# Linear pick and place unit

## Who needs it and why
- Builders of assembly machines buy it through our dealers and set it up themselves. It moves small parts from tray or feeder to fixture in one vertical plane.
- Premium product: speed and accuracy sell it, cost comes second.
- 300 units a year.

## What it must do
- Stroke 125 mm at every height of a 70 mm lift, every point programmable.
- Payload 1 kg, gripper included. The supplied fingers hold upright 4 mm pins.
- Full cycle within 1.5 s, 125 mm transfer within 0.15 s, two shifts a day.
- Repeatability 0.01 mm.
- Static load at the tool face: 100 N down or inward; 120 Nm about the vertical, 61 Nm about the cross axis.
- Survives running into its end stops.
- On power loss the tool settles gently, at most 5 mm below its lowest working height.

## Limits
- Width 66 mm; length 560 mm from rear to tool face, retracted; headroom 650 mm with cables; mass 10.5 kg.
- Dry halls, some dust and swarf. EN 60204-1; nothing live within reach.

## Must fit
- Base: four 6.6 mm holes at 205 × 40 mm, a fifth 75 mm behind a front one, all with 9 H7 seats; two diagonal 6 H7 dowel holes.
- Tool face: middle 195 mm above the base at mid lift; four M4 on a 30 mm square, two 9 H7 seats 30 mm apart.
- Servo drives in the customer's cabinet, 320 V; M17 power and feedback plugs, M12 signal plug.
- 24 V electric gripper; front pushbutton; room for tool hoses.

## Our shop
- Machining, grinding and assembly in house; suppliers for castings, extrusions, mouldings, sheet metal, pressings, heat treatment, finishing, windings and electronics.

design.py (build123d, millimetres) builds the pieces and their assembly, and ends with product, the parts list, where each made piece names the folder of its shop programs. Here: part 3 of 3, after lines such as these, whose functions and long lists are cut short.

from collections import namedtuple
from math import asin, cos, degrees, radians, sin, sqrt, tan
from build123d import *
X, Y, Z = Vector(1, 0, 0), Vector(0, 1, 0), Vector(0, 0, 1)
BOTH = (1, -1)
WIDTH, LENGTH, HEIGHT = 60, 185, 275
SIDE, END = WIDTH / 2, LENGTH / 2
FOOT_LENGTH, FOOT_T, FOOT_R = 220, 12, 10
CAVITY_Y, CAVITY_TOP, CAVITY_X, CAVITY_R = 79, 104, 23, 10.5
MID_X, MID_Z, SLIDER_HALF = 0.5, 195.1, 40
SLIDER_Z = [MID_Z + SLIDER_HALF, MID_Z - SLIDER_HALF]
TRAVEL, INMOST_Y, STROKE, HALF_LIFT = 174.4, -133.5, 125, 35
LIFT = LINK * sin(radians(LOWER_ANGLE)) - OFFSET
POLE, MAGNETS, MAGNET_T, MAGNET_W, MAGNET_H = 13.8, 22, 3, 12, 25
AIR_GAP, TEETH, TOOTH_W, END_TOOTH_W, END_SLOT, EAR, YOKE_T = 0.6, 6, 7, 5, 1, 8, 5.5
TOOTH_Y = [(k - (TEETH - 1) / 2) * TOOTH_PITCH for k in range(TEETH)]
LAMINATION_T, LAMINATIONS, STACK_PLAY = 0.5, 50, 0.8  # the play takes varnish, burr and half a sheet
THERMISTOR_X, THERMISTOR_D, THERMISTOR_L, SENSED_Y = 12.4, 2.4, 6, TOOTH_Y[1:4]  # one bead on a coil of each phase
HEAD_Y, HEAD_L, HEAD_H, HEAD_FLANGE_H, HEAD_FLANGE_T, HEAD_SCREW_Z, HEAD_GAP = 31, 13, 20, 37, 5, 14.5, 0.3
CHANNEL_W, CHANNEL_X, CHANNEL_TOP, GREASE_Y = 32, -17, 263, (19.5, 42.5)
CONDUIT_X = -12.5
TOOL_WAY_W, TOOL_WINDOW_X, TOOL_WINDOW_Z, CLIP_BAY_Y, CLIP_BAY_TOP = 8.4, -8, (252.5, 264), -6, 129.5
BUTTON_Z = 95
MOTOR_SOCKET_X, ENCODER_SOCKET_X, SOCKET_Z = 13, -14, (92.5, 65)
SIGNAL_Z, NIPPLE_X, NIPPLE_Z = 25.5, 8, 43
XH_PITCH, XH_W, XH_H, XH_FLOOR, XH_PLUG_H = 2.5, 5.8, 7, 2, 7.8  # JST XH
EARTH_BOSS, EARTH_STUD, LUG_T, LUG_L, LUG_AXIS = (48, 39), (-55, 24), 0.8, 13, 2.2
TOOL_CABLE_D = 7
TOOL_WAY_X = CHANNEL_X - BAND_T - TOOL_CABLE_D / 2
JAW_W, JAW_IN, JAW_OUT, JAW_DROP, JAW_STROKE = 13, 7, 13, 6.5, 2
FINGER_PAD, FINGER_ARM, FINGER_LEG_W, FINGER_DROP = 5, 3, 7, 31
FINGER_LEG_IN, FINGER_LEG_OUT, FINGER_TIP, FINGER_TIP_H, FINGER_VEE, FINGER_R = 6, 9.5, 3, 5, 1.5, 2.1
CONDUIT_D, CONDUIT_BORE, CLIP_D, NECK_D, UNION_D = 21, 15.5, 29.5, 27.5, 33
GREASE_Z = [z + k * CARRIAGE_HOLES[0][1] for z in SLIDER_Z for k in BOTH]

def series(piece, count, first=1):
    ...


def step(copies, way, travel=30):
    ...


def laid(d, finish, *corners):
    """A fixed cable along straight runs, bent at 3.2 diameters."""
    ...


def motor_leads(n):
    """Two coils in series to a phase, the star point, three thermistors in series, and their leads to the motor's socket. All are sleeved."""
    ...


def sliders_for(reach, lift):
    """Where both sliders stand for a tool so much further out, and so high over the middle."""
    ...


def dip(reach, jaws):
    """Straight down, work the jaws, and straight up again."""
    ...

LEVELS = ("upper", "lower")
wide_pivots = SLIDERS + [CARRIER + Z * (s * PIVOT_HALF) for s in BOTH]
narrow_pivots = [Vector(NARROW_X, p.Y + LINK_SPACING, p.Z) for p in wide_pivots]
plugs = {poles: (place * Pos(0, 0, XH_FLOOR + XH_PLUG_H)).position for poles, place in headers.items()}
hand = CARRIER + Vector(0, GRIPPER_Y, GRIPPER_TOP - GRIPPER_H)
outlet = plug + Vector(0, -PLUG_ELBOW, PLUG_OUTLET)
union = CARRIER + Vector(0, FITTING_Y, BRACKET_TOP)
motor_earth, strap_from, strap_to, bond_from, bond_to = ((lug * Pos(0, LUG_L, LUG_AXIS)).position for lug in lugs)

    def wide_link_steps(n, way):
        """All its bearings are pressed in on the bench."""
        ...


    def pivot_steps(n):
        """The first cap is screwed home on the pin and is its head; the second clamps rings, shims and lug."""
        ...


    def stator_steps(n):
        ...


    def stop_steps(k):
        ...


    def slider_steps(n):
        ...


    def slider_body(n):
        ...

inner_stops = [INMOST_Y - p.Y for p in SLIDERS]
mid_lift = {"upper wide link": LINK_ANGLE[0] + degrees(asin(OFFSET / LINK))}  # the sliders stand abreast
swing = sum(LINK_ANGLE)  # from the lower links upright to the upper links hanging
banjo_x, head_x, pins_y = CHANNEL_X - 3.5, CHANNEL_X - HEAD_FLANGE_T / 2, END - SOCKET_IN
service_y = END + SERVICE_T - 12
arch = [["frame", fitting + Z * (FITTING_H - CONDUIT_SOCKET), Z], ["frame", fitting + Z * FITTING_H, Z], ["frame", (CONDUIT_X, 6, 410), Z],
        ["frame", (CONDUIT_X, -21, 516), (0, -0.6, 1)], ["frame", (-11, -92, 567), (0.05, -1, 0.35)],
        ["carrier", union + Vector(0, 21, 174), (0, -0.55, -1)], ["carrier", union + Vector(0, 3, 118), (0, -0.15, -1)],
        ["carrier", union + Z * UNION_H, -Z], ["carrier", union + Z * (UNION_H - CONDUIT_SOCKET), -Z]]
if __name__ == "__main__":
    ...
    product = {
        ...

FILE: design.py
        "bodies": {
            "frame": ["Housing-1"],
            **{f"{level} slider": slider_body(n) for n, level in enumerate(LEVELS, 1)},
            **{f"{level} wide link": [f"Wide link-{n}", *[copy for piece in ("Outer ring", "Needle cup") for k in (2 * n - 1, 2 * n + 3) for copy in series(piece, 2, k)]]
               for n, level in enumerate(LEVELS, 1)},
            **{f"{level} narrow link": [f"Narrow link-{n}", *series("Outer ring", 2, 2 * n + 7), *series("Outer ring", 2, 2 * n + 11)] for n, level in enumerate(LEVELS, 1)},
            "carrier": ["Carrier-1", "Side plate-1", "Conduit bracket-1", "Gripper adapter-1", "Gripper-1", "Gripper socket-1", "Gripper plug-1", "Plug nut-1",
                        "Cable tag-1", "Bracket fitting-1", "Locknut-1", *series("Lift pad", 4), *series("Shim", 4, 5), *series("Shim", 2, 11),
                        *series("Pivot pin", 2, 3), *series("Spacer sleeve", 4, 5), *series("Pivot cap", 4, 5), *series("Inner ring", 4, 5), *series("Inner ring", 4, 13),
                        *[copy for piece in ("Plate stud", "Stud washer", "Washer screw", "Stud screw", "Plate dowel", "Centring sleeve", "Gripper dowel") for copy in series(piece, 2)],
                        *series("Carrier screw", 5), *series("Adapter screw", 4), *series("Gripper screw", 4)],
            "front jaw": ["Jaw-1", "Finger-1", *series("Finger screw", 2)],
            "rear jaw": ["Jaw-2", "Finger-2", *series("Finger screw", 2, 3)],
        },
        "joins": [
            *[[copy, "Housing-1", "press"] for copy in series("Body dowel", 2)],
            *[[copy, "Carrier-1", "press"] for copy in series("Plate dowel", 2)],
            *[[copy, "Gripper adapter-1", "press"] for copy in series("Gripper dowel", 2)],
            *[[f"Stop dowel-{k + 1}", f"Stop block-{k // 2 + 1}", "press"] for k in range(8)],
            *[[f"Slider stud-{n}", f"Slider bar-{n}", "press"] for n in (1, 2)],
            *[[f"Outer ring-{k + 1}", f"{'Wide' if k < 8 else 'Narrow'} link-{k // 2 % 2 + 1}", "press"] for k in range(16)],
            *[[f"Needle cup-{k + 1}", f"Wide link-{k // 2 % 2 + 1}", "press"] for k in range(8)],
            *[[copy, "Guide body-1", "glue"] for copy in series("Buffer", 4)],
            *[[copy, "Carrier-1", "glue"] for copy in series("Lift pad", 4)],
            *[[f"Lamination-{k}", f"Lamination-{k + 1}", "glue"] for k in range(1, 2 * LAMINATIONS) if k != LAMINATIONS],  # bonding varnish
            *[[copy, "Housing-1", "glue"] for copy in series("Lamination", 2 * LAMINATIONS)],  # bedded in thermal epoxy, against the magnets' pull and for the heat
            *[[copy, "Potting-1", "glue"] for copy in ["Housing-1", *series("Coil", 2 * TEETH)]],
            *[[f"Thermistor-{3 * n + k + 1}", f"Coil-{n * TEETH + TOOTH_Y.index(y) + 1}", "glue"] for n in (0, 1) for k, y in enumerate(SENSED_Y)],
            *[[f"Magnet-{k + 1}", f"Slider bar-{k // MAGNETS + 1}", "glue"] for k in range(2 * MAGNETS)],
            *[[f"Track cover-{k // MAGNETS + 1}", f"Magnet-{k + 1}", "glue"] for k in range(2 * MAGNETS)],
            *[[f"Track resin-{n}", f"{piece}-{n}", "glue"] for piece in ("Slider bar", "Track cover") for n in (1, 2)],
            *[[f"Track cover-{n}", f"Track end-{n}", "glue"] for n in (1, 2)],
            *[[f"Scale tape-{n}", f"Slider bar-{n}", "glue"] for n in (1, 2)],
            *[[f"{use} header-1", "Terminal board-1", "solder"] for use in ("Signal", "Tool", "Button")],
            *[[f"{use} plug-1", f"{use} header-1", "press"] for use in ("Signal", "Tool", "Button")],  # a friction latch
            ["Earth stud-1", "Side panel-1", "press"],  # clinched
            # Medium threadlocker, as on every screw of the carriages, stators and moving bodies; it lets go to a spanner
            *[[f"Pivot cap-{k + 1}", f"Pivot pin-{k // 2 + 1}", "glue"] for k in range(8)],
            *[[f"Pivot cap-{8 + n}", f"Slider stud-{n}", "glue"] for n in (1, 2)],
        ],
        "joints": [
            # The sliders run their whole travel only together; the lift's pads keep them within 64 mm of each other
            {"name": "upper slider", "type": "slide", "on": "frame", "moves": "upper slider", "at": (MID_X, HEAD_Y, SLIDER_Z[0]), "axis": Y,
             "range": [inner_stops[0] - TRAVEL, inner_stops[0]], "after": mid_lift},
            {"name": "lower slider", "type": "slide", "on": "frame", "moves": "lower slider", "at": (MID_X, HEAD_Y, SLIDER_Z[1]), "axis": Y,
             "range": [inner_stops[1] - TRAVEL, inner_stops[1]], "after": mid_lift},
            *[{"name": f"{level} {kind} link", "type": "hinge", "on": f"{level} slider", "moves": f"{level} {kind} link", "at": at, "axis": X, "range": [0, swing]}
              for kind, pivots in (("wide", wide_pivots), ("narrow", narrow_pivots)) for level, at in zip(LEVELS, pivots)],
            {"name": "carrier pivot", "type": "hinge", "on": "upper wide link", "moves": "carrier", "at": wide_pivots[2], "axis": X, "range": [-swing, 0]},
            {"name": "grip", "type": "slide", "on": "carrier", "moves": "front jaw", "at": hand, "axis": Y, "range": [0, JAW_STROKE]},
            {"name": "rear grip", "type": "slide", "on": "carrier", "moves": "rear jaw", "at": hand, "axis": -Y, "range": [0, JAW_STROKE]},
        ],
        "loops": [
            {"between": ["lower wide link", "carrier"], "at": wide_pivots[3], "axis": X},
            *[{"between": [f"{level} narrow link", "carrier"], "at": at, "axis": X} for level, at in zip(LEVELS, narrow_pivots[2:])],
        ],
        "couples": [{"follows": "rear grip", "drive": "grip", "ratio": 1, "between": ["Jaw-2", "Jaw-1"], "unit": True}],
        "stops": [
            *[{"joint": f"{level} slider", "at": inner_stops[n - 1], "between": [f"Stop block-{2 * n - 1}", f"Buffer-{n}"]} for n, level in enumerate(LEVELS, 1)],
            *[{"joint": f"{level} slider", "at": inner_stops[n - 1] - TRAVEL, "between": [f"Stop block-{2 * n}", f"Buffer-{n + 2}"]} for n, level in enumerate(LEVELS, 1)],
            {"joint": "lower wide link", "at": 0, "between": ["Wide link-2", "Lift pad-3"]},
            {"joint": "upper wide link", "at": swing, "between": ["Wide link-1", "Lift pad-1"]},
            *[{"joint": "grip", "at": at, "between": ["Jaw-1", "Gripper-1"]} for at in (0, JAW_STROKE)],
        ],
        "drives": [
            {"joint": "upper slider", "by": ["Coil-3", "Magnet-5"], "rated": 65, "peak": 180, "speed": 4000},
            {"joint": "lower slider", "by": ["Coil-9", "Magnet-31"], "rated": 65, "peak": 180, "speed": 4000},
            {"joint": "grip", "by": ["Gripper-1", "Jaw-1"], "rated": 140, "peak": 140, "speed": 40},
        ],
        "tools": [{"on": "Gripper-1", "at": hand - Z * (FINGER_DROP - FINGER_TIP_H / 2), "payload_kg": 1}],  # the rated 1 kg includes the gripper

        # Supplies, all from the control cabinet. Its stop circuit brakes both servo drives to rest before it takes their torque off (category 1),
        # and on a fault or loss of mains a drive shorts its windings: about 120 N per m/s, so the carrier sinks slowly onto its pads.
        #   motor n     servo drive n, 320 V, 2.5 A, 6.5 A peak: Power socket-n, leads U, V, W, coils in star; the drive limits the current
        #   earth       from each Power socket to the housing's earth screw, and by a strap each to side panel and guide body; toothed washers cut
        #               the anodising. The cores are earthed through their bare clamps and screws, the sliders through their carriages
        #   PTC n       the drive's thermistor input: Power socket-n, two white leads, three beads in series
        #   encoder n   the drive's 5 V, 50 mA: Feedback socket-n, shielded cable, Read head-n
        #   24 V, 1 A   Signal socket, terminal board (fuse, diode), and from there the tool cable to the gripper (0.5 A; open, close, gripped)
        #               and the button's cable (lamp, contact to a controller input). This type has no holding brake and no fan.
        "cables": [
            {"d": CONDUIT_D, "finish": "black corrugated plastic", "through": arch},  # the conduit, a corrugated hose
            {"d": TOOL_CABLE_D, "finish": "#8f939c plastic", "through": [
                ["frame", plugs[5], -X], ["frame", (TOOL_WAY_X, 0, CAVITY_TOP - 10), Z], ["frame", (TOOL_WAY_X, 0, TOOL_WINDOW_Z[0] - 3), Z],
                ["frame", (CONDUIT_X - 1, 0, HEIGHT + 4), Z], *arch[1:-1], ["carrier", union + Vector(0, -2, -8), -Z],
                ["carrier", union + Vector(0, -27, -35), (0, -1, -0.1)], ["carrier", outlet + Z * 3, -Z], ["carrier", outlet, -Z]]},
            *motor_leads(0),
            *motor_leads(1),
            *[laid(1.8, "#9fc230 plastic", motor_earth, (MOTOR_SOCKET_X - 4.5, EARTH_BOSS[0], z), (MOTOR_SOCKET_X - 4.5, pins_y, z)) for z in SOCKET_Z],
            laid(1.8, "#9fc230 plastic", strap_from, strap_from - Y * 8, (strap_from.X, 10, FOOT_T + 4), (strap_from.X, -30, FOOT_T + 4), (-6, -30, FOOT_T + 4),
                 (-6, -10, FOOT_T + 4), (strap_to.X, -10, strap_to.Z), strap_to),  # with slack to lay the panel down
            laid(1.8, "#9fc230 plastic", bond_from, bond_from + Vector(0, -12, 12), (bond_from.X, bond_from.Y - 12, 80), (bond_to.X, 13, 96), bond_to + Y * 6, bond_to),
            laid(4, "green plastic", (head_x, HEAD_Y, SLIDER_Z[0] - HEAD_FLANGE_H / 2), (head_x, HEAD_Y, 208), (head_x - 5, HEAD_Y, 184), (head_x - 5, HEAD_Y, 124),
                 (head_x - 5, HEAD_Y + 5, SOCKET_Z[0]), (ENCODER_SOCKET_X, 68, SOCKET_Z[0]), (ENCODER_SOCKET_X, pins_y, SOCKET_Z[0])),
            laid(4, "green plastic", (head_x, HEAD_Y, SLIDER_Z[1] - HEAD_FLANGE_H / 2), (head_x, HEAD_Y, 108), (ENCODER_SOCKET_X, HEAD_Y, SOCKET_Z[1]), (ENCODER_SOCKET_X, pins_y, SOCKET_Z[1])),
            laid(4, "grey plastic", plugs[6], plugs[6] - X * 18, (-14, 22, SIGNAL_Z + 4), (0, 60, SIGNAL_Z), (0, service_y, SIGNAL_Z)),
            *[laid(1.3, f"{colour} plastic", plugs[4] + Y * side, (side - 9, plugs[4].Y + side, plugs[4].Z), (side - 9, plugs[4].Y + side, BUTTON_Z),
                   (side, 37 - END, BUTTON_Z), (side, 30 - END, BUTTON_Z)) for k, colour in enumerate(("brown", "black", "white", "blue")) for side in [(k - 1.5) * XH_PITCH]],
            # from here on: grease tubes
            *[laid(3, "#e8e2c8 plastic", (banjo_x, y, high - 8), (banjo_x, y, low + 8)) for y in GREASE_Y for high, low in zip(GREASE_Z, GREASE_Z[1:])],
            *[laid(3, "#e8e2c8 plastic", (banjo_x, y, GREASE_Z[-1] - 8), (banjo_x, y, 116), (-14, y, 100), (x, y, 76), (x, y, NIPPLE_Z), (x, 58, NIPPLE_Z),
                   (s * NIPPLE_X, 74, NIPPLE_Z), (s * NIPPLE_X, service_y, NIPPLE_Z)) for x, y, s in zip((1, -5), GREASE_Y, BOTH)],
        ],
        "order": [
            {"put": ["Housing-1"]},
            step(series("Body dowel", 2), -X, 60),
            *stator_steps(1),
            *stator_steps(2),
            step(series("Core clamp", 4), -X, 60),
            step(series("Clamp screw", 8), -X, 60),
            {"put": ["Potting-1"], "in_place": "poured"},
            {"group": "guide", "steps": [
                {"put": ["Guide body-1"]}, step(series("Buffer", 4), X, 40), step(series("Port screw", 3), Z), step(series("Port screw", 2, 4), -Y),
                *[step([copy], -Z) for copy in ("Toothed washer-3", "Earth lug-5", "Earth screw-2")],
                step(series("Carriage", 8), X, 40), step(series("Carriage screw", 16), -X), step(series("Gib", 2), X, 40),
                step(series("Push screw", 2) + series("Pull screw", 2), Y),
                step(series("Grease elbow", 2) + series("Grease tee", 6), -X)]},
            step(["@guide"], -X, 60),
            step(series("Body screw", 6), -X, 60),
            *slider_steps(1),
            *slider_steps(2),
            step(series("Read head", 2), -X),
            step(series("Head screw", 4), -X),
            step(["Front cover-1", "Rear cover-1"], X, 50),
            step(series("Cover screw", 2), -Y),
            step(series("Cover screw", 2, 3), Y),
            *stop_steps(2),
            *stop_steps(4),
            *wide_link_steps(1, Z),
            *pivot_steps(1),
            *wide_link_steps(2, -Y),
            *pivot_steps(2),
            {"group": "carrier", "steps": [{"put": ["Carrier-1"]}, step(series("Plate dowel", 2), -X), step(series("Lift pad", 4), Y)]},
            step(["@carrier"], -Y, 60),
            *pivot_steps(3),
            *pivot_steps(4),
            step(["Side plate-1"], -X),
            step(series("Carrier screw", 3) + series("Stud screw", 2), -X),
            step(["Conduit bracket-1"], -Y),
            step(series("Carrier screw", 2, 4), -Y),
            step(series("Centring sleeve", 2), -Y),
            {"group": "adapter", "steps": [{"put": ["Gripper adapter-1"]}, step(series("Gripper dowel", 2), Z)]},
            step(["@adapter"], -Y),
            step(series("Adapter screw", 4), -Y),
            {"group": "gripper", "steps": [
                {"put": ["Gripper-1", "Gripper socket-1", "Jaw-1", "Jaw-2"]}, step(series("Finger", 2), -Z),
                step(series("Finger screw", 2), -Y), step(series("Finger screw", 2, 3), Y)]},
            {"put": ["@gripper"], "path": [Z * -5, Y * -70]},
            step(series("Gripper screw", 4), Z, 20),
            step(["Conduit fitting-1", "Bracket fitting-1"], Z),
            step(["Locknut-1"], -Z, 15),
            step(["Gripper plug-1", "Plug nut-1"], -Y),
            {"put": ["Cable tag-1"], "in_place": "tied"},
            step(["Pushbutton-1"], -Y, 40),
            step(series("Power socket", 2) + series("Feedback socket", 2), Y, 40),
            {"group": "services", "steps": [
                {"put": ["Service plate-1"]}, step(["Signal socket-1", *series("Grease nipple", 2)], Y), step(["Panel nut-1", *series("Nipple nut", 2)], -Y)]},
            step(["@services"], Y, 40),
            step(series("Flange screw", 20), Y),
            {"group": "board", "steps": [{"put": ["Terminal board-1"]}, step(["Signal header-1", "Tool header-1", "Button header-1"], -X)]},
            step(["@board"], -X, 60),
            *[step([copy], -X, 60) for copy in ("Toothed washer-1", "Earth lug-1", "Earth lug-2", "Earth lug-4")],
            step(["Earth screw-1", *series("Board screw", 4)], -X, 60),
            step(["Signal plug-1", "Tool plug-1", "Button plug-1"], -X, 60),
            step(["Cable clip-1"], -X),
            step(["Clip screw-1"], -X),
            {"group": "panel", "steps": [
                {"put": ["Side panel-1"]}, step(["Earth stud-1"], -X), *[step([copy], X) for copy in ("Toothed washer-2", "Earth lug-3", "Earth nut-1")]]},
            step(["@panel"], -X),
            step(series("Panel screw", 8), -X),
        ],
        "show": [
            {"move": sliders_for(2, HALF_LIFT), "seconds": 0.3},
            *dip(2, JAW_STROKE),
            {"move": sliders_for(2 + STROKE, HALF_LIFT), "seconds": 1},
            *dip(2 + STROKE, 0),
            {"move": sliders_for(2, HALF_LIFT), "seconds": 1},
            {"move": sliders_for(0, LIFT), "seconds": 0.3},
        ],
        "stands": False,
        "mounted": ["Housing-1"],
        # Of the rated static moments, 120 Nm about z puts at most 2.4 kN on a needle bearing (C0 6.2 kN), and 61 Nm about x 0.4 kN on a narrow link's F688 (C0 0.7 kN).
        "carries": [{"on": ["Carrier-1"], "newtons": 100, "way": way} for way in (-Z, Y)],
        "spec": {"volts": 320, "grams": 9450},
    }
